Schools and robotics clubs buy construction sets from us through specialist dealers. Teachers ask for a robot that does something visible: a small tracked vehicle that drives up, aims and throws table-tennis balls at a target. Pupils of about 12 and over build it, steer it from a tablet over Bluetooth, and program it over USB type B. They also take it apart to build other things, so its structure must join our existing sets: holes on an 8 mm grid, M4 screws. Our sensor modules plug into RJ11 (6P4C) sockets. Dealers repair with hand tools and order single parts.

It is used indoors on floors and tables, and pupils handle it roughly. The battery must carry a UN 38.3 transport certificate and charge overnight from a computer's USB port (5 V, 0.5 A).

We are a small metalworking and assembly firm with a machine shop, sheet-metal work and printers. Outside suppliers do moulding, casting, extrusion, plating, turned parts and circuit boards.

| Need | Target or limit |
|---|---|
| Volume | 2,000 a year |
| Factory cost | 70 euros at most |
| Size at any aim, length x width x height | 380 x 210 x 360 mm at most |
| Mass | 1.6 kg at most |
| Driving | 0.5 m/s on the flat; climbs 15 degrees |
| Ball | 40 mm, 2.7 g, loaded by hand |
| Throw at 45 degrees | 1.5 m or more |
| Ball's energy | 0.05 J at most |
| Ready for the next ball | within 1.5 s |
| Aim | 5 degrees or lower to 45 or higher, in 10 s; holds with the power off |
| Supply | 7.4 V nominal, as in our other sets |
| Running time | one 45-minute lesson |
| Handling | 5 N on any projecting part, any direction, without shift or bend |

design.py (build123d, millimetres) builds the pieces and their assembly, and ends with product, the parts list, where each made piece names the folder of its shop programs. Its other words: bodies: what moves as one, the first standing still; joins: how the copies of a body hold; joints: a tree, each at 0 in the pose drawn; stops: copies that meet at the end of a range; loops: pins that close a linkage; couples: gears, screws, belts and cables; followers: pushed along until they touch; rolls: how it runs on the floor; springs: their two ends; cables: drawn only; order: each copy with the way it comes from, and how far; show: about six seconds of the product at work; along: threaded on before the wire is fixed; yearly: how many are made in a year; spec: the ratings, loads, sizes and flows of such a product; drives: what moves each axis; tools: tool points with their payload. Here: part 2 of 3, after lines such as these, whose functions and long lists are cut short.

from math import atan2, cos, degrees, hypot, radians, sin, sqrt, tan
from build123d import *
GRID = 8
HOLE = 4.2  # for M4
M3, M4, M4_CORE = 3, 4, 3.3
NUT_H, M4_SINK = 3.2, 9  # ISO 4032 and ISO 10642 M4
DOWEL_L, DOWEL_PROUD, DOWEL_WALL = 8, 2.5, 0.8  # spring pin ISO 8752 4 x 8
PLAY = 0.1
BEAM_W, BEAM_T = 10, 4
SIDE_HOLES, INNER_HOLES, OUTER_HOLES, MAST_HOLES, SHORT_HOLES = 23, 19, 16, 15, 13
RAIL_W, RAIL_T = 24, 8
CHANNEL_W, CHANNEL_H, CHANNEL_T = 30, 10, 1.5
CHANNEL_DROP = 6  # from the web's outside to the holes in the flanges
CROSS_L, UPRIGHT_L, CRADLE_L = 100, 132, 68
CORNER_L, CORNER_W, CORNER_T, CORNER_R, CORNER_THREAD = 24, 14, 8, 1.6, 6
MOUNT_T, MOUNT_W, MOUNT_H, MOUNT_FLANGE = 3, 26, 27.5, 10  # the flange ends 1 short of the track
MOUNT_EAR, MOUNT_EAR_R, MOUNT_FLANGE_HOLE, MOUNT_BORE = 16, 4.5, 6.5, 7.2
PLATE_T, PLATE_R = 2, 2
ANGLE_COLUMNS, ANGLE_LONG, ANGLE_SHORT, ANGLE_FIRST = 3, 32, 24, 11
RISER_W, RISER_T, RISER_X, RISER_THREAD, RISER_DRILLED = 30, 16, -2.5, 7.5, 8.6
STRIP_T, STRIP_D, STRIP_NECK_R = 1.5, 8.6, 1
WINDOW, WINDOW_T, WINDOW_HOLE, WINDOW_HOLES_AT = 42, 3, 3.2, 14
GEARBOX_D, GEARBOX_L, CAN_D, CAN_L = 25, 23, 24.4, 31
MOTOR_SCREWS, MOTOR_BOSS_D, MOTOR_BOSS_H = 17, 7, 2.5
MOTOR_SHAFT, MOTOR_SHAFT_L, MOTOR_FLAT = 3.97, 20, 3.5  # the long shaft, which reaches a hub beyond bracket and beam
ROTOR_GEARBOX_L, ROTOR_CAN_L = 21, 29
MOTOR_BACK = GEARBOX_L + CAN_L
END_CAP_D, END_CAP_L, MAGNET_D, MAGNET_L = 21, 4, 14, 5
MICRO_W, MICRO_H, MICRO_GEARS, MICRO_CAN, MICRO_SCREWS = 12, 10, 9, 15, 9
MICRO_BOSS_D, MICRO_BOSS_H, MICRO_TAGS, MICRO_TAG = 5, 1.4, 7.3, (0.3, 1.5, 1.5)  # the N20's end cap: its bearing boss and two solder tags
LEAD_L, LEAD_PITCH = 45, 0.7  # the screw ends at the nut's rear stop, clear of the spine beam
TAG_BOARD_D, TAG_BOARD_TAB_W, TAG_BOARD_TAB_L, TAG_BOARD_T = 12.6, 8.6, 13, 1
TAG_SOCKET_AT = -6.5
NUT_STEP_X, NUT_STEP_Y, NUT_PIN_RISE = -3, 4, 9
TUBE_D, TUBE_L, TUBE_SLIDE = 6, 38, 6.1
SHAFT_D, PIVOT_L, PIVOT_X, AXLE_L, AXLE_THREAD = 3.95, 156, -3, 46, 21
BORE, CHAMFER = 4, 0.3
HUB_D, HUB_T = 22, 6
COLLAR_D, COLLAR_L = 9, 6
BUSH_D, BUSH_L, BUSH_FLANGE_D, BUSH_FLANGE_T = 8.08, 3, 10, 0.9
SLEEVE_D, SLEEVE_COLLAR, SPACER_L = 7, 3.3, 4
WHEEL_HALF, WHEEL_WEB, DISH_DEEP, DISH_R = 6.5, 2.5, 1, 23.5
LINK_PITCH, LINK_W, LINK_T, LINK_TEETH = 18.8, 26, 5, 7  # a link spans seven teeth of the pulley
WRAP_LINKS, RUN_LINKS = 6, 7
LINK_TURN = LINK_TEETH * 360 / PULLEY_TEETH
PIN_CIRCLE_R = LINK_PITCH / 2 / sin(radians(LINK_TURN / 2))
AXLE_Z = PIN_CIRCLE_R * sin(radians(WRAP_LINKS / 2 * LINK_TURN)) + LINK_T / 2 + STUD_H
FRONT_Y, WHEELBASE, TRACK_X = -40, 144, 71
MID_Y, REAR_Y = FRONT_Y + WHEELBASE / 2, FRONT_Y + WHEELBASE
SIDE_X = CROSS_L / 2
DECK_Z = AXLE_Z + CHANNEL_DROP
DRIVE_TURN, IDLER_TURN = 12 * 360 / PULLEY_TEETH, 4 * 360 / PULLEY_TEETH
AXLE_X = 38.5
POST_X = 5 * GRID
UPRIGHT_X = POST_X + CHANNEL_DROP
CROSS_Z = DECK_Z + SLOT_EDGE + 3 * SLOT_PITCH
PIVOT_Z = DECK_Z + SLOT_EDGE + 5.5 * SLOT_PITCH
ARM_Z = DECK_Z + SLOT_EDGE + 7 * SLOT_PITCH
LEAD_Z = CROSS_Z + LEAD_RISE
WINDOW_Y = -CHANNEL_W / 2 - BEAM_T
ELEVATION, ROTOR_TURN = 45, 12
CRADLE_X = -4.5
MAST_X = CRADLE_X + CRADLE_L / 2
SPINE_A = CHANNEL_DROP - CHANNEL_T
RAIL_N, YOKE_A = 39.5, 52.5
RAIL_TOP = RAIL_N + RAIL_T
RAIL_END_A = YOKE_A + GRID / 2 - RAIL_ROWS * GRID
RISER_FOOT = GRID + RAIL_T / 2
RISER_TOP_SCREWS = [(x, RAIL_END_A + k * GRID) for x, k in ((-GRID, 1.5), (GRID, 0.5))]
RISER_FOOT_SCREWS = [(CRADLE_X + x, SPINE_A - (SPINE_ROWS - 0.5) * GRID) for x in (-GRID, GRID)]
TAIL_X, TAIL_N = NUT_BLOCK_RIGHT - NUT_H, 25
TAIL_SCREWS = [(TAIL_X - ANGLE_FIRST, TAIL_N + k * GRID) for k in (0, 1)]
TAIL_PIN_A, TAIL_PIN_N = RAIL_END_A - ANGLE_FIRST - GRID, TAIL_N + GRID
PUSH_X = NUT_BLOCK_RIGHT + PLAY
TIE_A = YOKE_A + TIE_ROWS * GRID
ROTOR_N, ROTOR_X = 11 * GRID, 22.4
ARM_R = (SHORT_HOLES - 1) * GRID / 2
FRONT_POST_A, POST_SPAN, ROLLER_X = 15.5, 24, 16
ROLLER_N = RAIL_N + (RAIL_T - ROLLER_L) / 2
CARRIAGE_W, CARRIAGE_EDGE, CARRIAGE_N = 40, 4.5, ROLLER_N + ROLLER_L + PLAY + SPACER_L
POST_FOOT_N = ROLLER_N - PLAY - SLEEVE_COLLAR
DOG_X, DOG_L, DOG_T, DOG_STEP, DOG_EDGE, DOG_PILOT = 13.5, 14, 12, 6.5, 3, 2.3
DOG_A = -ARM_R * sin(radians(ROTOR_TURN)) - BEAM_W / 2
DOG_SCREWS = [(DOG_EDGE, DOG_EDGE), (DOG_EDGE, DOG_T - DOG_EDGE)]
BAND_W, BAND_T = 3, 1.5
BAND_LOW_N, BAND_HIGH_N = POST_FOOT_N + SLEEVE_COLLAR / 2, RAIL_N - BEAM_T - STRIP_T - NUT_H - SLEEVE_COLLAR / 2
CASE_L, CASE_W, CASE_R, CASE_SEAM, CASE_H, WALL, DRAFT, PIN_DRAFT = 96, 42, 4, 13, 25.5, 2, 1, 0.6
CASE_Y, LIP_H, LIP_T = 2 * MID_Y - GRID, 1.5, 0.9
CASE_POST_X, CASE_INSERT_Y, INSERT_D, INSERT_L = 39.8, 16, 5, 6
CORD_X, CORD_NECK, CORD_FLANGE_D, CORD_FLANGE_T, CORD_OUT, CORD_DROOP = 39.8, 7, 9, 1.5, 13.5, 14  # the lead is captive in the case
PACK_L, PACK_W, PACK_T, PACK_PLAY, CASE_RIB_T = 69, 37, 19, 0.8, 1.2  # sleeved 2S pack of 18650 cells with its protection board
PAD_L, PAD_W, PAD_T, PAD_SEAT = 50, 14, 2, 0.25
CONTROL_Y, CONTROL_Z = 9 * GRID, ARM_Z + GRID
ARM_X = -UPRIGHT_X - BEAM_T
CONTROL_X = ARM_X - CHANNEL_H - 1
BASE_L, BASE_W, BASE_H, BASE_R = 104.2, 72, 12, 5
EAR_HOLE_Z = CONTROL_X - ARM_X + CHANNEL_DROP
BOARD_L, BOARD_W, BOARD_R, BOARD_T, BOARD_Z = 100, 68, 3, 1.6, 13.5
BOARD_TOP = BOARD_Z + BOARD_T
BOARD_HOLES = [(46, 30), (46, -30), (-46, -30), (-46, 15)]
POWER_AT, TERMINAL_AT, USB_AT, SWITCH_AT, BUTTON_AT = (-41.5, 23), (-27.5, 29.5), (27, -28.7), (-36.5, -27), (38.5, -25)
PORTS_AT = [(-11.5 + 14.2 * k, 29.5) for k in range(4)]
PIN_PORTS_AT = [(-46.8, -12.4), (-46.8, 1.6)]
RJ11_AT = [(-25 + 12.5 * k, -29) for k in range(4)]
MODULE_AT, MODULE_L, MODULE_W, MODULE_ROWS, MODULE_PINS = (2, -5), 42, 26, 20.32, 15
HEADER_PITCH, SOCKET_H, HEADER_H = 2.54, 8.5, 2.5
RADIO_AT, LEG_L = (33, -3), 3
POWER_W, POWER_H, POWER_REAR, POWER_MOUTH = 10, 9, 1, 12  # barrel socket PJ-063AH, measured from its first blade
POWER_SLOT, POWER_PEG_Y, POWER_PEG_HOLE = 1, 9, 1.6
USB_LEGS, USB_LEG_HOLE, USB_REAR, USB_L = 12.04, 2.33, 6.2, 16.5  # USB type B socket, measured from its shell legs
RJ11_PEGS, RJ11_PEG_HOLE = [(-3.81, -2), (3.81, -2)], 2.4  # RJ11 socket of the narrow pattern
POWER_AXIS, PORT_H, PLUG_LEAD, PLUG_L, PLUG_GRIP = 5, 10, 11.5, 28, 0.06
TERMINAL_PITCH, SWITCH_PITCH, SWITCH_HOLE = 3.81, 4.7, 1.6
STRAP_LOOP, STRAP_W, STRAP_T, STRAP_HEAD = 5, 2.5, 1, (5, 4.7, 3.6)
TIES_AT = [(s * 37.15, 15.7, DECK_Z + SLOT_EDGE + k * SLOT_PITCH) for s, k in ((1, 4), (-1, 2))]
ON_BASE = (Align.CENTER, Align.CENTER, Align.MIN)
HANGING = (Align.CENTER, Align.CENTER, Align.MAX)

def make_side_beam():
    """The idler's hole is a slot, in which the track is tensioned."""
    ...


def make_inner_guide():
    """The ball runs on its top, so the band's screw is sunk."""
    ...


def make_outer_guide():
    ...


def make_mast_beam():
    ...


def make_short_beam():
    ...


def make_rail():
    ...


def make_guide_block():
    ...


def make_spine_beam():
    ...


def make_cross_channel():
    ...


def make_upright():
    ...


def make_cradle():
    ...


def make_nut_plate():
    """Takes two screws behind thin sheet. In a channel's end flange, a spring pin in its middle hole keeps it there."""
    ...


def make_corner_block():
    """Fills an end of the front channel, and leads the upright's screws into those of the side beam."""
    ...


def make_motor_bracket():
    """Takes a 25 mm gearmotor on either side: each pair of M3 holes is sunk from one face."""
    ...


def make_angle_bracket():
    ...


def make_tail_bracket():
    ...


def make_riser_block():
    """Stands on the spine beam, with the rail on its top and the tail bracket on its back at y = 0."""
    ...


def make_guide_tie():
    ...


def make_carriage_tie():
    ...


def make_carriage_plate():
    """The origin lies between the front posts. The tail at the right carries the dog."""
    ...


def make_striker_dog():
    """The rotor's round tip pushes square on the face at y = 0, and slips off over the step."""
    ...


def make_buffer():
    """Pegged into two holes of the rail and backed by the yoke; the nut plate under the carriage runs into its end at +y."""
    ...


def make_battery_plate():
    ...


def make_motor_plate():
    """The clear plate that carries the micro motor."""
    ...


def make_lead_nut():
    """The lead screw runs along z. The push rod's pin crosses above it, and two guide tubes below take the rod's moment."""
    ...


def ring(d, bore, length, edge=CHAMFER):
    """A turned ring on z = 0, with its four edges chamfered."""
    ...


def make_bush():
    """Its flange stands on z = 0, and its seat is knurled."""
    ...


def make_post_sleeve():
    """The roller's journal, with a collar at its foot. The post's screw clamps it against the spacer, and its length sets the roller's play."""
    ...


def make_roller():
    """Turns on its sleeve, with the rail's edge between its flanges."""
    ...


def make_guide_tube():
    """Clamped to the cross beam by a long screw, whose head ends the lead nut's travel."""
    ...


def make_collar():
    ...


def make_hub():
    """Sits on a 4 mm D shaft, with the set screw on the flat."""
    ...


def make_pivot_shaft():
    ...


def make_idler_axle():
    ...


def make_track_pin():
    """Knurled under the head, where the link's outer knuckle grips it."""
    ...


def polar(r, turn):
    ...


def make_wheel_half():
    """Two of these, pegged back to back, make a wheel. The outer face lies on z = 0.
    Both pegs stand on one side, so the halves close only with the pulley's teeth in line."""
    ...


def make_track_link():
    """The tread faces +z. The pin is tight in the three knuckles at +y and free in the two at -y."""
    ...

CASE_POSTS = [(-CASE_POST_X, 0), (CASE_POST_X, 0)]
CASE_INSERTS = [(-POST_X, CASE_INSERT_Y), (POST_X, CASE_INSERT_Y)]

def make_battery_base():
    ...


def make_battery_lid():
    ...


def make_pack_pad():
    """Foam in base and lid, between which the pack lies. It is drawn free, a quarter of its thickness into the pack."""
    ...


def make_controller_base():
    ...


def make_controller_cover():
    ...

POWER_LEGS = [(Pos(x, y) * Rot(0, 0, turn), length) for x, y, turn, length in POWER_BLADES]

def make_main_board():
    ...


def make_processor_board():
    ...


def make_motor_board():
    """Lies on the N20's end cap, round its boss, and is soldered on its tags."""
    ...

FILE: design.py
# ---------------------------------------------------------------- bought units

def make_gearmotor(gearbox, can):
    """25 mm gearmotor: its face lies on z = 0 and the motor below."""
    with BuildPart() as part:
        Cylinder(GEARBOX_D / 2, gearbox, align=HANGING)
        chamfer(part.edges().filter_by(GeomType.CIRCLE), 0.5)
        Cylinder(CAN_D / 2, gearbox + can, align=HANGING)
        Cylinder(MOTOR_BOSS_D / 2, MOTOR_BOSS_H, align=ON_BASE)
        with Locations((0, 0, -4), (0, 0, -gearbox - 0.6), (0, 0, 2 - gearbox - can)):  # seams
            add(ring(GEARBOX_D + 1, CAN_D - 0.5, 0.5, 0), mode=Mode.SUBTRACT)
        with Locations((0, 0, -gearbox - 2), (0, 0, 1 - gearbox - can)), PolarLocations(CAN_D / 2, 4, 0):  # crimps
            Box(1, 1.6, 1.2, mode=Mode.SUBTRACT)
        for turn in 52, 84:  # vents
            with BuildSketch(Plane((*polar(CAN_D / 2, turn), -gearbox - 13), x_dir=(0, 0, 1), z_dir=(*polar(1, turn), 0))):
                SlotOverall(9, 2.6)
            extrude(amount=-1.5, mode=Mode.SUBTRACT)
        Hole(BORE / 2, 6)
        with GridLocations(MOTOR_SCREWS, 0, 2, 1):
            Hole(M3 / 2, 3)
        Cylinder(BORE / 2, MOTOR_BOSS_H, align=ON_BASE, mode=Mode.SUBTRACT)
    return part.part


def make_gearmotor_shaft():
    with BuildPart() as part:
        with Locations((0, 0, -5.9)):
            Cylinder(MOTOR_SHAFT / 2, MOTOR_SHAFT_L + 5.9, align=ON_BASE)
        chamfer(part.edges().sort_by(Axis.Z)[-1], CHAMFER)
        with Locations((MOTOR_FLAT - BORE / 2, 0, MOTOR_SHAFT_L)):
            Box(BORE, BORE, 11, align=(Align.MIN, Align.CENTER, Align.MAX), mode=Mode.SUBTRACT)
    return part.part


def make_encoder_cap():
    """End cap with the Hall sensors and the lead's socket."""
    with BuildPart() as part:
        Cone(CAN_D / 2 - 0.5, END_CAP_D / 2, END_CAP_L, align=ON_BASE)
        with Locations((0, -END_CAP_D / 2, 0)):
            Box(13, 6, END_CAP_L, align=ON_BASE)
    return part.part


def make_encoder_magnet():
    with BuildPart() as part:
        Cylinder(MAGNET_D / 2, MAGNET_L, align=ON_BASE)
        chamfer(part.edges().sort_by(Axis.Z)[-1], 0.5)
    return part.part


def make_motor_back():
    """The launcher motor's terminal board, with its rear shaft, solder tags and suppressors."""
    with BuildPart() as part:
        Cylinder(CAN_D / 2, 1.6, align=ON_BASE)
        Cylinder(3, 3, align=ON_BASE)
        Cylinder(1, 8, align=ON_BASE)
        with PolarLocations(8, 2, 135):
            Box(1.2, 2.4, 3.4, align=ON_BASE)
        with PolarLocations(9, 3, 15, 90):
            Box(1.6, 3.2, 2.6, align=ON_BASE)
    return part.part


def socket_box(length, width, height, mouth):
    """A connector body on z = 0, whose mouth (wide, high, deep) opens toward +y."""
    with BuildPart() as part:
        Box(length, width, height, align=ON_BASE)
        with Locations((0, width / 2, height / 2)):
            Box(mouth[0], mouth[2], mouth[1], align=(Align.CENTER, Align.MAX, Align.CENTER), mode=Mode.SUBTRACT)
    return part.part


def plug_box(wide, high, length):
    """A keyed plug from y = 0 toward +y."""
    with BuildPart() as part:
        Box(wide, length, high, align=(Align.CENTER, Align.MIN, Align.CENTER))
        chamfer(part.edges().filter_by(Axis.Y).group_by(Axis.Z)[-1], 0.6)
    return part.part


def make_lead_socket():
    return socket_box(8, 7, 6, (6, 4.2, 5.5))  # JST XH, two poles


def make_lead_plug():
    return plug_box(6 + PLUG_GRIP, 4.2, 7.5)


def make_motor_port():
    return socket_box(13.8, 9, PORT_H, (12, 4.6, 6))  # JST PH, six poles


def make_port_plug():
    return plug_box(12 + PLUG_GRIP, 4.6, 9)


def make_rj11_socket():
    with BuildPart() as part:
        add(socket_box(12, 13, 13, (9.8, 7, 11)))
        with Locations(*[(x, -y) for x, y in RJ11_PEGS]):
            Cylinder((RJ11_PEG_HOLE - PLAY) / 2, LEG_L, align=HANGING)
    return part.part


def make_usb_socket():  # USB type B
    with BuildPart() as part:
        with Locations((0, USB_L / 2 - USB_REAR)):
            add(socket_box(12, USB_L, 11, (8.5, 7.8, 9)))
        with GridLocations(USB_LEGS, 0, 2, 1):
            Box(0.4, 2, 2 * LEG_L)
    return part.part


def make_motor_terminal():
    with BuildPart() as part:
        Box(15.5, 9, PORT_H, align=ON_BASE)
        with Locations((0, 1, PORT_H)), GridLocations(TERMINAL_PITCH, 0, 4, 1):
            Hole(1.4, 2)
        with BuildSketch(Plane.XZ.offset(-4.5)), Locations((0, 3.5)), GridLocations(TERMINAL_PITCH, 0, 4, 1):
            Rectangle(2.6, 3)
        extrude(amount=5, mode=Mode.SUBTRACT)
    return part.part


def pin_socket(pins, rows, height):
    with BuildPart() as part:
        Box(pins * HEADER_PITCH + 0.5, rows * HEADER_PITCH, height, align=ON_BASE)
        with Locations((0, 0, height)), GridLocations(HEADER_PITCH, HEADER_PITCH, pins, rows):
            Box(0.6, 0.6, 6.5, align=HANGING, mode=Mode.SUBTRACT)  # contacts, sprung for a pin of 0.64
    return part.part


def make_pin_port():
    return pin_socket(5, 2, PORT_H)


def make_module_socket():
    return pin_socket(MODULE_PINS, 1, SOCKET_H)


def pin_header(pins):
    with BuildPart() as part:
        Box(pins * HEADER_PITCH, HEADER_PITCH, HEADER_H, align=ON_BASE)
        with GridLocations(HEADER_PITCH, 0, pins, 1):
            Box(0.64, 0.64, 6, align=HANGING)
    return part.part


def make_module_header():
    return pin_header(MODULE_PINS)


def make_radio_socket():
    return pin_socket(4, 1, SOCKET_H)


def make_radio_module():
    with BuildPart() as part:
        add(pin_header(4))
        with Locations((0, -2, HEADER_H)):
            Box(14, 22, 2.6, align=(Align.CENTER, Align.MIN, Align.MIN))
    return part.part


def make_power_switch():
    with BuildPart() as part:
        Box(6.7, 12.7, 6, align=ON_BASE)
        with Locations((0, 1.4, 0)):
            Box(2.6, 2.6, 11, align=ON_BASE)
    return part.part


def make_button():
    with BuildPart() as part:
        Box(6, 6, 3.6, align=ON_BASE)
        Cylinder(1.75, 10, align=ON_BASE)
    return part.part


def make_power_socket():
    with BuildPart() as part:
        with Locations((0, -POWER_REAR)):
            Box(POWER_W, POWER_REAR + POWER_MOUTH, POWER_H, align=(Align.CENTER, Align.MIN, Align.MIN))
        with BuildSketch(Plane.XZ.offset(-POWER_MOUTH)), Locations((0, POWER_AXIS)):
            Circle(5.5 / 2)  # barrel 5.5 x 2.1
        extrude(amount=9.5, mode=Mode.SUBTRACT)
        for place, length in POWER_LEGS:
            with Locations(place):
                Box(length - 0.8, POWER_SLOT / 2, LEG_L, align=HANGING)
        with Locations((0, POWER_PEG_Y)):
            Cylinder(POWER_PEG_HOLE / 2 - PLAY, BOARD_T, align=HANGING)
    return part.part


def elbow(height):
    """A moulded elbow on z = 0, whose lead leaves along +x at this height."""
    with BuildPart() as part:
        Cylinder(4.8, height + 4.5, align=ON_BASE)
        fillet(part.edges().sort_by(Axis.Z)[-1], 1.5)
        with BuildSketch(Plane.YZ), Locations((0, height)):
            Circle(4.2)
        with BuildSketch(Plane.YZ.offset(PLUG_L - 8)), Locations((0, height)):
            Circle(3.6)
        loft()
        with Locations(Plane.YZ), Locations((0, height, PLUG_L - 8)):
            Cylinder(2.2, 8, align=ON_BASE)
            with Locations(*[(0, 0, 1 + 2.4 * k) for k in range(3)]):
                Cylinder(3.2, 1.4, align=ON_BASE)
    return part.part


def make_power_plug():
    """Angled barrel plug, whose barrel points to -z."""
    with BuildPart() as part:
        add(elbow(PLUG_LEAD))
        Cylinder(5.5 / 2, 9, align=HANGING)
    return part.part


def make_cord_grip():
    """The lead's other end. Base and lid close round its six-sided neck."""
    with BuildPart() as part:
        add(elbow(CORD_OUT))
        with BuildSketch():
            RegularPolygon(CORD_NECK / 2, 6, rotation=-CORD_DROOP)
        extrude(amount=-WALL - 2 * PLAY)
        with Locations((0, 0, -WALL - 2 * PLAY)):
            Cylinder(CORD_FLANGE_D / 2, CORD_FLANGE_T, align=HANGING)
    return part.part


def make_cell_pack():
    with BuildPart() as part:
        with BuildSketch(Plane.YZ), Locations((0, PACK_T / 2)):
            SlotOverall(PACK_W, PACK_T)
        extrude(amount=PACK_L / 2, both=True)
    return part.part


def make_micro_gearbox():
    """N20 gearbox: three brass plates on two pillars, its face on z = 0."""
    with BuildPart() as part:
        for z, t in (0, 1.5), (-4.6, 0.6), (1 - MICRO_GEARS, 1):
            with BuildSketch(Plane.XY.offset(z)):
                RectangleRounded(MICRO_W, MICRO_H, 1)
            extrude(amount=-t)
        with Locations((4.4, -3.4), (-4.4, 3.4)):
            Cylinder(1.1, MICRO_GEARS, align=HANGING)
        with Locations((0, 0, -1.5), (2.6, 1.8, -5.2), (-2.4, -1.8, -5.2)):  # gears
            Cylinder(2.9, 2.8, align=HANGING)
        Hole(1.5, 4)
        with GridLocations(MICRO_SCREWS, 0, 2, 1):
            Hole(0.8, 1.5)
    return part.part


def make_micro_can():
    with BuildPart() as part:
        with BuildSketch():
            Circle(MICRO_W / 2)
            Rectangle(MICRO_W + 1, MICRO_H, mode=Mode.INTERSECT)
        extrude(amount=-MICRO_CAN)
        with Locations((0, 0, -MICRO_CAN)):
            Cylinder(MICRO_BOSS_D / 2, MICRO_BOSS_H, align=HANGING)
            with GridLocations(MICRO_TAGS, 0, 2, 1):
                Box(*MICRO_TAG, align=HANGING)
    return part.part


def make_lead_screw():
    with BuildPart() as part:
        with Locations((0, 0, -3.9)):
            Cylinder(1.47, 4.4, align=ON_BASE)
        with Locations((0, 0, 0.2)):
            Cylinder(M4 / 2, LEAD_L - 0.2, align=ON_BASE)
        chamfer(part.edges().sort_by(Axis.Z)[-1], 0.4)
    return part.part


BAND_L = hypot(TIE_A - FRONT_POST_A, BAND_LOW_N - BAND_HIGH_N)


def make_band():
    """Rubber band, stretched round the front posts at y = 0 and the two screws at the muzzle."""
    with BuildPart() as part:
        with BuildSketch() as loop:
            for grow, mode in (BAND_T, Mode.ADD), (0, Mode.SUBTRACT):
                low, high = SLEEVE_D / 2 + grow, M4 / 2 + grow
                lean = degrees(atan2(ROLLER_X + low - GRID - high, BAND_L))
                right = [(ROLLER_X + x, y) for x, y in (polar(low, a) for a in (90, 45, -lean))] + [(GRID + x, y - BAND_L) for x, y in (polar(high, a) for a in (-lean, -45, -90))]
                with BuildLine():
                    for side in 1, -1:
                        p = [(side * x, y) for x, y in right]
                        Line((0, low), p[0])
                        ThreePointArc(*p[:3])
                        Line(p[2], p[3])
                        ThreePointArc(*p[3:])
                        Line(p[5], (0, -BAND_L - high))
                make_face(mode=mode)
        extrude(amount=BAND_W / 2, both=True)
    return part.part


def make_cable_tie():
    """Drawn closed about y, with its tail cut off."""
    r = STRAP_LOOP / 2
    with BuildPart() as part:
        with BuildSketch(Plane.XZ):
            for reach, mode in (r + STRAP_T, Mode.ADD), (r, Mode.SUBTRACT):
                Circle(reach, mode=mode)
                Rectangle(reach, reach, align=Align.MAX, mode=mode)
        extrude(amount=STRAP_W / 2, both=True)
        with Locations((-r - STRAP_T / 2, 0, -r)):
            Box(*STRAP_HEAD, align=HANGING)
    return part.part


# ---------------------------------------------------------------- standard parts

def screw(head, d, length, key, floor):
    """head: the outline of the head, from the shank to the axis."""
    with BuildPart() as part:
        with BuildSketch(Plane.XZ):
            Polygon((0, -length), (0.39 * d, -length), (d / 2, 0.11 * d - length), *head, align=None)
        revolve(axis=Axis.Z)
        with BuildSketch(Plane.XY.offset(floor)):
            RegularPolygon(key / 2, 6, major_radius=False)
        extrude(amount=d, mode=Mode.SUBTRACT)
    return part.part


def make_cap_screw(length):  # ISO 4762 M4
    return screw([(2, 0), (3.5, 0), (3.5, 3.6), (3.1, 4), (0, 4)], M4, length, 3, 1.8)


def make_button_screw(length):  # ISO 7380 M4
    return screw([(2, 0), (3.8, 0), (3.8, 0.3), (3.4, 0.9), (2.7, 1.6), (1.8, 2.2), (0, 2.2)], M4, length, 2.5, 0.8)


def make_band_screw():  # ISO 10642 M4 x 20
    return screw([(2, -2.48), (4.48, 0), (0, 0)], M4, 20, 2.5, -1.6)


def make_motor_screw():  # ISO 10642 M3 x 5
    return screw([(1.5, -1.86), (3.36, 0), (0, 0)], M3, 5, 2, -1.3)


def make_micro_screw():  # ISO 4762 M1.6 x 4
    return screw([(0.8, 0), (1.5, 0), (1.5, 1.6), (0, 1.6)], 1.6, 4, 1.5, 0.7)


def make_set_screw(length):  # ISO 4026 M3
    return screw([(1.5, 0), (0, 0)], M3, length, 1.5, -1.2)


def make_tapping_screw():  # 2.9 x 9.5
    with BuildPart() as part:
        with BuildSketch(Plane.XZ):
            Polygon((0, -9.5), (0.3, -9.5), (1.45, -7.2), (1.45, 0), (2.75, 0), (2.75, 1.4), (1.8, 2.4), (0, 2.4), align=None)
        revolve(axis=Axis.Z)
        with Locations((0, 0, 2.4)), PolarLocations(0, 2, 0, 180):
            Box(3, 0.7, 1.3, align=HANGING, mode=Mode.SUBTRACT)
    return part.part


def nut(flats, height, bore):
    with BuildPart() as part:
        with BuildSketch(Plane.XZ):
            Polygon((bore / 2, 0), (flats / 2, 0), (0.6 * flats, 0.5), (0.6 * flats, height - 0.5), (flats / 2, height), (bore / 2, height), align=None)
        revolve(axis=Axis.Z)
        with BuildSketch():
            RegularPolygon(flats / 2, 6, major_radius=False)
        extrude(amount=height, mode=Mode.INTERSECT)
    return part.part


def make_insert():  # knurled, M4
    with BuildPart() as part:
        Cylinder(INSERT_D / 2, INSERT_L, align=HANGING)
        Hole(M4 / 2)
    return part.part


def make_spring_pin():  # ISO 8752, drawn as it sits in its hole
    with BuildPart() as part:
        Cylinder(BORE / 2, DOWEL_L, align=HANGING)
        chamfer(part.edges().filter_by(GeomType.CIRCLE), 0.75, DOWEL_WALL / 2)
        Hole(BORE / 2 - DOWEL_WALL)
        with Locations((0, -BORE / 2)):
            Box(0.5, BORE, DOWEL_L, align=HANGING, mode=Mode.SUBTRACT)
    return part.part


def make_lock_nut():  # ISO 10511 M4
    with BuildPart() as part:
        add(nut(7, NUT_H, M4))
        with Locations((0, 0, NUT_H)):
            Cone(3.3, 2.8, 1.8, align=ON_BASE)
        Hole(M4 / 2)
    return part.part


# ---------------------------------------------------------------- where everything stands

X, Y, Z = Vector(1, 0, 0), Vector(0, 1, 0), Vector(0, 0, 1)


def at(x, y, z, up=Z, along=None):
    """A place whose z axis points up and whose x axis points along."""
    return Location(Plane((x, y, z), x_dir=along or (Y if abs(up.X) > 0.5 else X), z_dir=up))


LAUNCHER = Pos(0, 0, PIVOT_Z) * Rot(-ELEVATION, 0, 0)
AHEAD = -Y


def aim(x, a, n, up=Z, along=None):
    """A place on the launcher."""
    return LAUNCHER * at(x, -a, n, up, along)


def both_sides(*places):
    """The chassis is the same after half a turn: the right side's places, then the left side's."""
    return [side * p for side in (Location(), Pos(0, 2 * MID_Y, 0) * Rot(0, 0, 180)) for p in places]


def track_pins():
    """The pins of one track as (y, z), from the lowest at the front wheel up its front, over the top and round."""
    bend = [polar(PIN_CIRCLE_R, 180 - k * LINK_TURN) for k in range(-WRAP_LINKS // 2, WRAP_LINKS // 2 + 1)]
    start, high = FRONT_Y + bend[-1][0], bend[-1][1]
    half = [(FRONT_Y + y, z) for y, z in bend] + [(start + 2 * (MID_Y - start) * k / RUN_LINKS, high) for k in range(1, RUN_LINKS)]
    return [(y, AXLE_Z + z) for y, z in half] + [(2 * MID_Y - y, AXLE_Z - z) for y, z in half]


PINS = track_pins()
LINKS = [Pos(TRACK_X, (a[0] + b[0]) / 2, (a[1] + b[1]) / 2) * Rot(degrees(atan2(b[1] - a[1], b[0] - a[0])), 0, 0) for a, b in zip(PINS, PINS[1:] + PINS[:1])]
FLIP = Rot(180, 0, 0)
DRIVE_WHEEL = at(TRACK_X, FRONT_Y, AXLE_Z, X, -Y) * Rot(0, 0, -DRIVE_TURN)
IDLER_WHEEL = at(TRACK_X, REAR_Y, AXLE_Z, X, Y) * Rot(0, 0, -IDLER_TURN)
HALVES = [Pos(0, 0, -WHEEL_HALF), Pos(0, 0, WHEEL_HALF) * FLIP]
DRIVE_HUB = DRIVE_WHEEL * Pos(0, 0, -WHEEL_HALF - HUB_T) * Rot(0, 0, 45)
DRIVE_MOTOR = at(SIDE_X - MOUNT_T, FRONT_Y, AXLE_Z, X, Z) * Rot(0, 0, 180)
IDLER_COLLAR = at(TRACK_X + WHEEL_HALF + BUSH_FLANGE_T + 2 * PLAY, REAR_Y, AXLE_Z, X, Z) * Rot(0, 0, 25)
PIVOT_BUSH_X = UPRIGHT_X - CHANNEL_T - BUSH_FLANGE_T
PIVOT_COLLARS = [aim(s * (PIVOT_BUSH_X + BUSH_FLANGE_T + BUSH_L + PLAY), 0, 0, s * X, AHEAD) for s in (1, -1)]

ROTOR = aim(ROTOR_X, 0, ROTOR_N, X, Z) * Rot(0, 0, ROTOR_TURN)
ROTOR_HUB = ROTOR * FLIP * Rot(0, 0, 45)
ROTOR_MOTOR = aim(MAST_X + BEAM_T + MOUNT_T, 0, ROTOR_N, -X, -Z)
ROTOR_BACK = ROTOR_MOTOR * Pos(0, 0, -ROTOR_GEARBOX_L - ROTOR_CAN_L) * FLIP
ROTOR_SOCKET = ROTOR_BACK * Rot(0, 0, 135) * Pos(0, 10.5, 1.6) * Rot(0, 0, -90)
MICRO = at(0, WINDOW_Y - WINDOW_T, LEAD_Z, Y)
TAG_BOARD = at(0, WINDOW_Y - WINDOW_T - MICRO_GEARS - MICRO_CAN, LEAD_Z, -Y)
TAG_SOCKET = TAG_BOARD * Pos(0, TAG_SOCKET_AT - 3.5, TAG_BOARD_T) * Rot(0, 0, 180)
TAIL_PIN = aim(0, TAIL_PIN_A, TAIL_PIN_N).position
NUT_PIN_Z = LEAD_Z + NUT_PIN_RISE
NUT_Y = TAIL_PIN.Y - sqrt((2 * ARM_R) ** 2 - (TAIL_PIN.Z - NUT_PIN_Z) ** 2)
NUT_PIN = Vector(0, NUT_Y, NUT_PIN_Z)
POSTS = [(x, FRONT_POST_A - k * POST_SPAN) for k in (0, 1) for x in (ROLLER_X, -ROLLER_X)]
STRIKER_N, STRIKER_SCREWS_A = CARRIAGE_N + PLATE_T, FRONT_POST_A - GRID
BATTERY = Pos(0, CASE_Y, DECK_Z + STRIP_T)
CORD_GRIP = BATTERY * at(CORD_X, -CASE_W / 2, CASE_SEAM, -Y) * Rot(0, 0, 180 + CORD_DROOP)
CONTROLLER = at(CONTROL_X, CONTROL_Y, CONTROL_Z, -X, Y)
BOARD = CONTROLLER * Pos(0, 0, BOARD_TOP)
CONTROL_PLUG = BOARD * at(POWER_AT[0], POWER_AT[1] + POWER_MOUTH, POWER_AXIS, Y) * Rot(0, 0, 55)
MODULE_STRIPS = [BOARD * Pos(MODULE_AT[0], MODULE_AT[1] + s * MODULE_ROWS / 2) for s in (-1, 1)]
PORT_PLUGS = [BOARD * Pos(x, y - 1.5, PORT_H / 2) for x, y in PORTS_AT[:2]]
PAIR = (-GRID, GRID)
GUIDE_N = RAIL_N - BEAM_T
FRONT_CHANNEL, REAR_CHANNEL, CONTROL_CHANNEL = at(0, 0, DECK_Z, -Z), at(0, 2 * MID_Y, DECK_Z, -Z), at(ARM_X, CONTROL_Y, CONTROL_Z, -X)
UPRIGHTS = [at(s * UPRIGHT_X, 0, DECK_Z + UPRIGHT_L / 2, -s * X, Z) for s in (1, -1)]
CRADLE = aim(CRADLE_X, CHANNEL_DROP, 0, -AHEAD)
DOG = aim(DOG_X, DOG_A, CARRIAGE_N)


def set_screw_in(place, height, reach):
    return place * at(reach, 0, height, X)


def inside_end(channel_place, length, side):
    """The middle hole of an end flange, looking into the channel, with y toward its open side."""
    return channel_place * at(side * (length / 2 - CHANNEL_T), 0, CHANNEL_DROP, -side * X, -side * Y)


ENDS = {"tower": [inside_end(p, UPRIGHT_L, -1) for p in UPRIGHTS],
        **{job: [inside_end(p, CROSS_L, s) for s in (1, -1)] for job, p in (("front", FRONT_CHANNEL), ("rear", REAR_CHANNEL), ("controller", CONTROL_CHANNEL))}}

# Each piece's places, by the job that its copies do
PLACES = {
    "Side beam": {"chassis": both_sides(at(SIDE_X, MID_Y, AXLE_Z, X))},
    "Cross channel": {"front": [FRONT_CHANNEL], "rear": [REAR_CHANNEL], "controller": [CONTROL_CHANNEL]},
    "Upright": {"tower": UPRIGHTS},
    "Corner block": {"front": ENDS["front"]},
    "Nut plate": {"tower": ENDS["tower"], "rear": ENDS["rear"], "controller": ENDS["controller"], "mast": [inside_end(CRADLE, CRADLE_L, 1)],
                  "striker": [aim(0, STRIKER_SCREWS_A, CARRIAGE_N, -Z)]},
    # In the chassis the pins stand proud, as dowels for the side beams
    "Spring pin": {job: [p * Pos(0, 0, -CHANNEL_T - DOWEL_PROUD * (job in ("front", "rear"))) * FLIP for p in ends] for job, ends in ENDS.items()},
    "Short beam": {"cross": [at(0, -CHANNEL_W / 2, CROSS_Z, -Y)], "controller": [at(-UPRIGHT_X, ARM_R - GRID, ARM_Z, -X)],
                   "yoke": [aim(0, YOKE_A, RAIL_TOP)], "rotor": [ROTOR],
                   "push rod": [at(PUSH_X, *tuple((NUT_PIN + TAIL_PIN) / 2)[1:], X, TAIL_PIN - NUT_PIN)]},
    "Motor bracket": {"drive": both_sides(at(SIDE_X - MOUNT_T, FRONT_Y, AXLE_Z, X)), "mast": [aim(MAST_X + BEAM_T, 0, ROTOR_N, X, Z)]},
    "Drive motor": {"drive": both_sides(DRIVE_MOTOR)},
    "Drive motor shaft": {"drive": both_sides(DRIVE_HUB * Pos(0, 0, SIDE_X - MOUNT_T - TRACK_X + WHEEL_HALF + HUB_T))},
    "Encoder cap": {"drive": both_sides(DRIVE_MOTOR * Pos(0, 0, -MOTOR_BACK) * FLIP)},
    "Encoder magnet": {"drive": both_sides(DRIVE_MOTOR * Pos(0, 0, -MOTOR_BACK - END_CAP_L) * FLIP)},
    "Hub": {"drive": both_sides(DRIVE_HUB), "rotor": [ROTOR_HUB]},
    "Wheel half": {"drive": both_sides(*[DRIVE_WHEEL * p for p in HALVES]), "idler": both_sides(*[IDLER_WHEEL * p for p in HALVES])},
    "Idler axle": {"idler": both_sides(at(AXLE_X, REAR_Y, AXLE_Z, X))},
    "Axle spacer": {"idler": both_sides(at(SIDE_X + BEAM_T + NUT_H + PLAY, REAR_Y, AXLE_Z, X))},
    "Bush": {"idler": both_sides(*[IDLER_WHEEL * p * Pos(0, 0, -BUSH_FLANGE_T) for p in HALVES]),
             "pivot": [at(s * PIVOT_BUSH_X, 0, PIVOT_Z, s * X) for s in (1, -1)]},
    "Collar": {"idler": both_sides(IDLER_COLLAR), "pivot": PIVOT_COLLARS},
    "Track link": {"track": both_sides(*LINKS)},
    "Track pin": {"track": both_sides(*[at(TRACK_X + LINK_W / 2, y, z, X) for y, z in PINS[1:] + PINS[:1]])},
    "Battery plate": {"battery": [Pos(0, 2 * MID_Y, DECK_Z)]},
    "Battery base": {"battery": [BATTERY]},
    "Battery lid": {"battery": [BATTERY]},
    "Cell pack": {"battery": [BATTERY * Pos(0, 0, (CASE_H - PACK_T) / 2)]},
    "Pack pad": {"base": [BATTERY * Pos(0, 0, WALL - PAD_SEAT)], "lid": [BATTERY * at(0, 0, CASE_H - WALL + PAD_SEAT, -Z)]},
    "Cord grip": {"battery": [CORD_GRIP]},
    "Insert": {"battery": [BATTERY * at(x, y, 0, -Z) for x, y in CASE_INSERTS]},
    "Power plug": {"controller": [CONTROL_PLUG]},
    "Motor plate": {"tower": [at(0, WINDOW_Y, LEAD_Z, -Y)]},
    "Micro gearbox": {"tower": [MICRO]},
    "Micro motor": {"tower": [MICRO * Pos(0, 0, -MICRO_GEARS)]},
    "Lead screw": {"tower": [MICRO]},
    "Motor board": {"tower": [TAG_BOARD]},
    "Lead socket": {"tower": [TAG_SOCKET], "mast": [ROTOR_SOCKET]},
    "Lead plug": {"tower": [TAG_SOCKET * Pos(0, -2, 3)], "mast": [ROTOR_SOCKET * Pos(0, -2, 3)]},
    "Lead nut": {"tower": [at(0, NUT_Y, LEAD_Z, -Y)]},
    "Guide tube": {"tower": [at(x, -CHANNEL_W / 2, CROSS_Z, Y) for x in PAIR]},
    "Pivot shaft": {"pivot": [aim(PIVOT_X - PIVOT_L / 2, 0, 0, X)]},
    "Short spacer": {"pivot": [aim(CRADLE_X - CRADLE_L / 2, 0, 0, -X)]},
    "Long spacer": {"pivot": [aim(MAST_X + BEAM_T, 0, 0, X)]},
    "Cradle": {"launcher": [CRADLE]},
    "Spine beam": {"launcher": [aim(CRADLE_X, SPINE_A, GRID)]},
    "Riser block": {"launcher": [aim(RISER_X, RAIL_END_A, RAIL_N)]},
    "Tail bracket": {"tail": [aim(TAIL_X, RAIL_END_A, TAIL_N + GRID / 2, -AHEAD, Z)]},
    "Angle bracket": {"striker": [aim(0, FRONT_POST_A + ANGLE_FIRST + GRID, STRIKER_N, Z, -X)]},
    "Rail": {"launcher": [aim(0, YOKE_A + GRID / 2, RAIL_N + RAIL_T / 2)]},
    "Inner guide": {"launcher": [aim(x, YOKE_A + (INNER_HOLES - 1) * GRID / 2, GUIDE_N, Z, Y) for x in PAIR]},
    "Outer guide": {"launcher": [aim(3 * x, YOKE_A + (OUTER_HOLES - 1) * GRID / 2, RAIL_TOP - BEAM_T, Z, Y) for x in PAIR]},
    "Guide block": {"launcher": [aim(4 * x, YOKE_A + 1.5 * GRID, RAIL_N) for x in PAIR]},
    "Yoke spacer": {"yoke ends": [aim(5 * x, YOKE_A, RAIL_TOP - BEAM_T) for x in PAIR], "block": [aim(3 * x, YOKE_A + GRID, RAIL_TOP) for x in PAIR]},
    "Guide tie": {"launcher": [aim(0, TIE_A, GUIDE_N - STRIP_T)]},
    "Mast beam": {"launcher": [aim(MAST_X, 0, (MAST_HOLES - 3) * GRID / 2, X, Z)]},
    "Rotor motor": {"mast": [ROTOR_MOTOR]},
    "Rotor motor shaft": {"rotor": [ROTOR_HUB * Pos(0, 0, ROTOR_X - MAST_X - BEAM_T - MOUNT_T)]},
    "Rotor motor back": {"mast": [ROTOR_BACK]},
    "Carriage plate": {"striker": [aim(0, FRONT_POST_A, CARRIAGE_N)]},
    "Striker dog": {"striker": [DOG]},
    "Buffer": {"launcher": [aim(0, YOKE_A - GRID, RAIL_TOP)]},
    "Post spacer": {"posts": [aim(x, a, CARRIAGE_N - SPACER_L) for x, a in POSTS]},
    "Post sleeve": {"posts": [aim(x, a, POST_FOOT_N) for x, a in POSTS]},
    "Roller": {"striker": [aim(x, a, ROLLER_N) for x, a in POSTS]},
    "Carriage tie": {"striker": [aim(0, FRONT_POST_A - POST_SPAN, POST_FOOT_N - STRIP_T)]},
    "Band": {"launcher": [aim(0, FRONT_POST_A, BAND_LOW_N) * Rot(degrees(atan2(BAND_LOW_N - BAND_HIGH_N, TIE_A - FRONT_POST_A)), 0, 0)]},
    "Controller base": {"controller": [CONTROLLER]},
    "Controller cover": {"controller": [CONTROLLER]},
    "Main board": {"controller": [CONTROLLER * Pos(0, 0, BOARD_Z)]},
    "Power socket": {"controller": [BOARD * Pos(*POWER_AT)]},
    "Motor terminal": {"controller": [BOARD * Pos(*TERMINAL_AT)]},
    "Motor port": {"controller": [BOARD * Pos(*p) for p in PORTS_AT]},
    "Pin port": {"controller": [BOARD * Pos(*p) * Rot(0, 0, 90) for p in PIN_PORTS_AT]},
    "RJ11 socket": {"controller": [BOARD * Pos(*p) * Rot(0, 0, 180) for p in RJ11_AT]},
    "USB socket": {"controller": [BOARD * Pos(*USB_AT) * Rot(0, 0, 180)]},
    "Power switch": {"controller": [BOARD * Pos(*SWITCH_AT)]},
    "Button": {"controller": [BOARD * Pos(*BUTTON_AT)]},
    "Radio socket": {"controller": [BOARD * Pos(*RADIO_AT)]},
    "Radio module": {"controller": [BOARD * Pos(*RADIO_AT, SOCKET_H)]},
    "Module socket": {"controller": MODULE_STRIPS},
    "Module header": {"controller": [p * Pos(0, 0, SOCKET_H) for p in MODULE_STRIPS]},
    "Processor board": {"controller": [BOARD * Pos(*MODULE_AT, SOCKET_H + HEADER_H)]},
    "Port plug": {"controller": PORT_PLUGS},
    "Cable tie": {"tower": [at(*p, -Y, s * X) for p, s in zip(TIES_AT, (-1, 1))]},
    "Screw M4x8": {"battery": [at(x, CASE_Y + y, DECK_Z - CHANNEL_T, -Z) for x, y in CASE_INSERTS],
                   "tail": [aim(x, RAIL_END_A - PLATE_T, n, -AHEAD) for x, n in TAIL_SCREWS],
                   "ears": [CONTROLLER * at(s * (BASE_L / 2 - 0.03), y, EAR_HOLE_Z, s * X) for s in (-1, 1) for y in PAIR]},
    "Screw M4x10": {"cross": [at(x, CHANNEL_T - CHANNEL_W / 2, CROSS_Z, Y) for x in (-POST_X, POST_X)],
                    "controller": [at(-UPRIGHT_X, CONTROL_Y + y, ARM_Z, X) for y in PAIR],
                    "mast": [aim(MAST_X + BEAM_T, 0, n, X) for n in PAIR],
                    "chassis": both_sides(*[at(SIDE_X + BEAM_T, y + k, AXLE_Z, X) for y in (0, 2 * MID_Y) for k in PAIR])},
    "Screw M4x12": {"arm": [at(ARM_X, y, ARM_Z, -X) for y in PAIR],
                    "spine": [aim(CRADLE_X + x, CHANNEL_DROP, GRID, AHEAD) for x in PAIR]},
    "Screw M4x14": {"foot": [aim(x, a, RISER_FOOT - RAIL_T, -Z) for x, a in RISER_FOOT_SCREWS],
                    "rail": [aim(x, a, RAIL_TOP) for x, a in RISER_TOP_SCREWS]},
    "Screw M4x16": {"tail pin": [aim(TAIL_X - PLATE_T, TAIL_PIN_A, TAIL_PIN_N, -X)]},
    "Screw M4x20": {"drive": both_sides(*[DRIVE_WHEEL * Pos(x, 0, WHEEL_HALF) for x in PAIR])},
    "Screw M4x25": {"posts": [aim(x, a, CARRIAGE_N + PLATE_T) for x, a in POSTS[:2]]},
    "Screw M4x30": {"posts": [aim(x, a, CARRIAGE_N + PLATE_T) for x, a in POSTS[2:]], "nut pin": [at(NUT_STEP_X, NUT_Y, NUT_PIN_Z, -X)]},
    "Screw M4x50": {"plate": [at(x, TUBE_L - CHANNEL_W / 2, CROSS_Z, Y) for x in PAIR]},
    "Button screw M4x8": {"drive": both_sides(*[at(SIDE_X + BEAM_T, FRONT_Y + s * MOUNT_EAR, AXLE_Z, X) for s in (-1, 1)]),
                          "mast": [aim(MAST_X, 0, ROTOR_N + s * MOUNT_EAR, -X) for s in (-1, 1)],
                          "striker": [aim(x, STRIKER_SCREWS_A, STRIKER_N + PLATE_T) for x in PAIR]},
    "Button screw M4x10": {"rotor": [ROTOR * Pos(x, 0, BEAM_T) for x in PAIR]},
    "Button screw M4x16": {"tower": [at(x, y, DECK_Z - CHANNEL_T - CORNER_T, -Z) for x in (-POST_X, POST_X) for y in PAIR]},
    "Button screw M4x20": {"yoke ends": [aim(5 * x, YOKE_A, RAIL_TOP + BEAM_T) for x in PAIR],
                           "block": [aim(3 * x, YOKE_A + GRID, RAIL_TOP + BEAM_T) for x in PAIR]},
    "Button screw M4x22": {"yoke": [aim(k * x, YOKE_A, RAIL_TOP + BEAM_T) for k in (1, 3) for x in PAIR]},
    "Band screw": {"band": [aim(x, TIE_A, RAIL_N) for x in PAIR]},
    "Motor screw": {"drive": both_sides(*[DRIVE_MOTOR * Pos(s * MOTOR_SCREWS / 2, 0, MOUNT_T) for s in (-1, 1)]),
                    "mast": [ROTOR_MOTOR * Pos(s * MOTOR_SCREWS / 2, 0, MOUNT_T) for s in (-1, 1)]},
    "Micro screw": {"tower": [MICRO * Pos(s * MICRO_SCREWS / 2, 0, WINDOW_T) for s in (-1, 1)]},
    "Hub screw": {"drive": both_sides(set_screw_in(DRIVE_HUB, HUB_T / 2, MOTOR_FLAT - BORE / 2 + 8)), "rotor": [set_screw_in(ROTOR_HUB, HUB_T / 2, MOTOR_FLAT - BORE / 2 + 8)]},
    "Collar screw": {"idler": both_sides(set_screw_in(IDLER_COLLAR, COLLAR_L / 2, SHAFT_D / 2 + 3)),
                     "pivot": [set_screw_in(p, COLLAR_L / 2, SHAFT_D / 2 + 3) for p in PIVOT_COLLARS]},
    "Tapping screw": {"battery": [BATTERY * at(x, y, CASE_SEAM - WALL, -Z) for x, y in CASE_POSTS],
                      "controller": [CONTROLLER * at(x, y, BOARD_Z - WALL, -Z) for x, y in BOARD_HOLES],
                      "striker": [DOG * Pos(x, y, PLATE_T) for x, y in DOG_SCREWS]},
    "Nut": {"axle outer": both_sides(at(SIDE_X + BEAM_T, REAR_Y, AXLE_Z, X)), "axle inner": both_sides(at(SIDE_X, REAR_Y, AXLE_Z, -X)),
            "cross": [at(x, WINDOW_Y, CROSS_Z, -Y) for x in (-POST_X, POST_X)],
            "arm": [at(CHANNEL_T - UPRIGHT_X, y, ARM_Z, X, Z) for y in PAIR],
            "controller": [at(ARM_X - CHANNEL_T, CONTROL_Y + y, ARM_Z, -X) for y in PAIR],
            "tail pin": [aim(TAIL_X, TAIL_PIN_A, TAIL_PIN_N, X)],
            "yoke": [aim(k * x, YOKE_A, GUIDE_N, -Z) for k in (3, 5) for x in PAIR],
            "block": [aim(3 * x, YOKE_A + GRID, GUIDE_N, -Z) for x in PAIR],
            "band": [aim(x, TIE_A, GUIDE_N - STRIP_T, -Z) for x in PAIR]},
    "Lock nut": {"yoke": [aim(x, YOKE_A, GUIDE_N, -Z) for x in PAIR],
                 "plate": [at(x, WINDOW_Y - WINDOW_T, CROSS_Z, -Y) for x in PAIR],
                 "posts": [aim(x, a, POST_FOOT_N - STRIP_T * (a < FRONT_POST_A), -Z) for x, a in POSTS],
                 "tail pin": [aim(PUSH_X + BEAM_T + PLAY, TAIL_PIN_A, TAIL_PIN_N, X)],
                 "nut pin": [at(PUSH_X + BEAM_T + PLAY, NUT_Y, NUT_PIN_Z, X)]},
}


def copies(piece, shape):
    return [place * shape for places in PLACES[piece].values() for place in places]


if __name__ == "__main__":
    assembly = Compound(children=[
        *copies("Side beam", make_side_beam()),  # Side beam
        *copies("Cross channel", make_cross_channel()),  # Cross channel
        *copies("Upright", make_upright()),  # Upright
        *copies("Corner block", make_corner_block()),  # Corner block
        *copies("Nut plate", make_nut_plate()),  # Nut plate
        *copies("Spring pin", make_spring_pin()),  # Spring pin
        *copies("Short beam", make_short_beam()),  # Short beam
        *copies("Motor bracket", make_motor_bracket()),  # Motor bracket
        *copies("Drive motor", make_gearmotor(GEARBOX_L, CAN_L)),  # Drive motor
        *copies("Drive motor shaft", make_gearmotor_shaft()),  # Drive motor shaft
        *copies("Encoder cap", make_encoder_cap()),  # Encoder cap
        *copies("Encoder magnet", make_encoder_magnet()),  # Encoder magnet
        *copies("Hub", make_hub()),  # Hub
        *copies("Wheel half", make_wheel_half()),  # Wheel half
        *copies("Idler axle", make_idler_axle()),  # Idler axle
        *copies("Axle spacer", ring(8, 4.3, 6, 0)),  # Axle spacer
        *copies("Bush", make_bush()),  # Bush
        *copies("Collar", make_collar()),  # Collar
        *copies("Track link", make_track_link()),  # Track link
        *copies("Track pin", make_track_pin()),  # Track pin
        *copies("Battery plate", make_battery_plate()),  # Battery plate
        *copies("Battery base", make_battery_base()),  # Battery base
        *copies("Battery lid", make_battery_lid()),  # Battery lid
        *copies("Cell pack", make_cell_pack()),  # Cell pack
        *copies("Pack pad", make_pack_pad()),  # Pack pad
        *copies("Cord grip", make_cord_grip()),  # Cord grip
        *copies("Insert", make_insert()),  # Insert
        *copies("Power plug", make_power_plug()),  # Power plug
        *copies("Motor plate", make_motor_plate()),  # Motor plate
        *copies("Micro gearbox", make_micro_gearbox()),  # Micro gearbox
        *copies("Micro motor", make_micro_can()),  # Micro motor
        *copies("Lead screw", make_lead_screw()),  # Lead screw
        *copies("Motor board", make_motor_board()),  # Motor board
        *copies("Lead socket", make_lead_socket()),  # Lead socket
        *copies("Lead plug", make_lead_plug()),  # Lead plug
        *copies("Lead nut", make_lead_nut()),  # Lead nut
        *copies("Guide tube", make_guide_tube()),  # Guide tube
        *copies("Pivot shaft", make_pivot_shaft()),  # Pivot shaft
        *copies("Short spacer", ring(8, 4.3, 5, 0)),  # Short spacer
        *copies("Long spacer", ring(8, 4.3, 10, 0)),  # Long spacer
        *copies("Cradle", make_cradle()),  # Cradle
        *copies("Spine beam", make_spine_beam()),  # Spine beam
        *copies("Riser block", make_riser_block()),  # Riser block
        *copies("Tail bracket", make_tail_bracket()),  # Tail bracket
        *copies("Angle bracket", make_angle_bracket()),  # Angle bracket
        *copies("Rail", make_rail()),  # Rail
        *copies("Inner guide", make_inner_guide()),  # Inner guide
        *copies("Outer guide", make_outer_guide()),  # Outer guide
        *copies("Guide block", make_guide_block()),  # Guide block
        *copies("Yoke spacer", ring(6, HOLE, BEAM_T, 0)),  # Yoke spacer
        *copies("Guide tie", make_guide_tie()),  # Guide tie
        *copies("Mast beam", make_mast_beam()),  # Mast beam
        *copies("Rotor motor", make_gearmotor(ROTOR_GEARBOX_L, ROTOR_CAN_L)),  # Rotor motor
        *copies("Rotor motor shaft", make_gearmotor_shaft()),  # Rotor motor shaft
        *copies("Rotor motor back", make_motor_back()),  # Rotor motor back
        *copies("Carriage plate", make_carriage_plate()),  # Carriage plate
        *copies("Striker dog", make_striker_dog()),  # Striker dog
        *copies("Buffer", make_buffer()),  # Buffer
        *copies("Post spacer", ring(SLEEVE_D, HOLE, SPACER_L, 0)),  # Post spacer
        *copies("Post sleeve", make_post_sleeve()),  # Post sleeve
        *copies("Roller", make_roller()),  # Roller
        *copies("Carriage tie", make_carriage_tie()),  # Carriage tie
        *copies("Band", make_band()),  # Band
        *copies("Controller base", make_controller_base()),  # Controller base
        *copies("Controller cover", make_controller_cover()),  # Controller cover
        *copies("Main board", make_main_board()),  # Main board
        *copies("Power socket", make_power_socket()),  # Power socket
        *copies("Motor terminal", make_motor_terminal()),  # Motor terminal
        *copies("Motor port", make_motor_port()),  # Motor port
        *copies("Pin port", make_pin_port()),  # Pin port
        *copies("RJ11 socket", make_rj11_socket()),  # RJ11 socket
        *copies("USB socket", make_usb_socket()),  # USB socket
        *copies("Power switch", make_power_switch()),  # Power switch
        *copies("Button", make_button()),  # Button
        *copies("Radio socket", make_radio_socket()),  # Radio socket
        *copies("Radio module", make_radio_module()),  # Radio module
        *copies("Module socket", make_module_socket()),  # Module socket
        *copies("Module header", make_module_header()),  # Module header
        *copies("Processor board", make_processor_board()),  # Processor board
        *copies("Port plug", make_port_plug()),  # Port plug
        *copies("Cable tie", make_cable_tie()),  # Cable tie
        *copies("Screw M4x8", make_cap_screw(8)),  # Screw M4x8
        *copies("Screw M4x10", make_cap_screw(10)),  # Screw M4x10
        *copies("Screw M4x12", make_cap_screw(12)),  # Screw M4x12
        *copies("Screw M4x14", make_cap_screw(14)),  # Screw M4x14
        *copies("Screw M4x16", make_cap_screw(16)),  # Screw M4x16
        *copies("Screw M4x20", make_cap_screw(20)),  # Screw M4x20
        *copies("Screw M4x25", make_cap_screw(25)),  # Screw M4x25
        *copies("Screw M4x30", make_cap_screw(30)),  # Screw M4x30
        *copies("Screw M4x50", make_cap_screw(50)),  # Screw M4x50
        *copies("Button screw M4x8", make_button_screw(8)),  # Button screw M4x8
        *copies("Button screw M4x10", make_button_screw(10)),  # Button screw M4x10
        *copies("Button screw M4x16", make_button_screw(16)),  # Button screw M4x16
        *copies("Button screw M4x20", make_button_screw(20)),  # Button screw M4x20
        *copies("Button screw M4x22", make_button_screw(22)),  # Button screw M4x22
        *copies("Band screw", make_band_screw()),  # Band screw
        *copies("Motor screw", make_motor_screw()),  # Motor screw
        *copies("Micro screw", make_micro_screw()),  # Micro screw
        *copies("Hub screw", make_set_screw(8)),  # Hub screw
        *copies("Collar screw", make_set_screw(3)),  # Collar screw
        *copies("Tapping screw", make_tapping_screw()),  # Tapping screw
        *copies("Nut", nut(7, NUT_H, M4)),  # Nut
        *copies("Lock nut", make_lock_nut()),  # Lock nut
    ])


# ---------------------------------------------------------------- the product

def find(piece, *jobs):
    """Name and place of the piece's copies that do these jobs; of all, if none is named."""
    every = [(job, place) for job, places in PLACES[piece].items() for place in places]
    return [(f"{piece}-{k}", place) for k, (job, place) in enumerate(every, 1) if job in jobs or not jobs]


def names(piece, *jobs):
    return [name for name, _ in find(piece, *jobs)]


def side_of(side, job, *pieces):
    """The right (0) or left (1) half of these pieces' copies."""
    return [n for piece in pieces for all_ in [names(piece, job)] for n in all_[side * len(all_) // 2:(side + 1) * len(all_) // 2]]


def doing(*jobs, among):
    return [n for piece in among for n in names(piece, *jobs)]


def way(place, local=Z):
    return [round(v, 5) for v in (place * Pos(local)).position - place.position]


def point(place):
    return list(place.position)


def put(piece, *jobs, local=Z, travel=20, only=None):
    """Steps that bring the copies in along an axis of their own."""
    steps = {}
    for name, place in find(piece, *jobs):
        if only is None or name in only:
            steps.setdefault(tuple(v + 0.0 for v in way(place, local)), []).append(name)
    return [{"put": put_, "from": list(from_), "travel": travel} for from_, put_ in steps.items()]


def bring(copies_, from_, travel=30):
    return [{"put": copies_, "from": list(from_), "travel": travel}]


def group(name, steps):
    return [{"group": name, "steps": steps}]


def made(name, material, finish):
    return {name: {"folder": name.lower().replace(" ", "_"), "material": material, "finish": finish}}


def bought(name, what, material, finish, grams, **more):
    return {name: {"bought": what, "material": material, "finish": finish, "grams": grams, **more}}


def thread(male, d, pitch, start, end):
    return {"male": male, "d": d, "pitch": pitch, "from": start, "to": end}


ANODISED, ORANGE, BLACK, WHITE = "#e8690f anodised", "#f4511e plastic", "#1c1c1e plastic", "#f2efe6 plastic"
DRIVE_UNIT = "gear motor 25 mm, 45:1, 7.4 V, 185 rpm, 0.6 N m and 2 A at stall, with Hall encoder and long D shaft 4 x 20"

ROTOR_UNIT = "gear motor 25 mm, 99:1, 7.4 V, 50 rpm, 1 N m and 1.3 A at stall, with long D shaft 4 x 20"
MICRO_UNIT = f"micro metal gear motor N20, 100:1, 6 V, 220 rpm, 0.09 N m and 0.7 A at stall, with M4 lead screw shaft, {LEAD_L} long"
FACE_THREADS = [thread(False, M3, 0.5, [s * MOTOR_SCREWS / 2, 0, 0], [s * MOTOR_SCREWS / 2, 0, -3]) for s in (-1, 1)]
BOARD_PARTS = ["Power socket", "Motor terminal", "Motor port", "Pin port", "RJ11 socket", "USB socket", "Power switch", "Button", "Module socket", "Radio socket"]
FORWARD, UPWARD = Vector(*way(LAUNCHER, AHEAD)), Vector(*way(LAUNCHER))

pieces = {}
for name in "Side beam", "Short beam", "Inner guide", "Outer guide", "Mast beam", "Rail", "Spine beam", "Guide block":
    pieces |= made(name, "aluminium 6063-T6", ANODISED)
for name in "Cross channel", "Upright", "Cradle", "Motor bracket", "Angle bracket", "Tail bracket", "Guide tie", "Carriage tie", "Carriage plate", "Battery plate":
    pieces |= made(name, "aluminium 5052-H32", ANODISED)
for name in "Nut plate", "Corner block", "Riser block":
    pieces |= made(name, "aluminium 6061-T6", ANODISED)
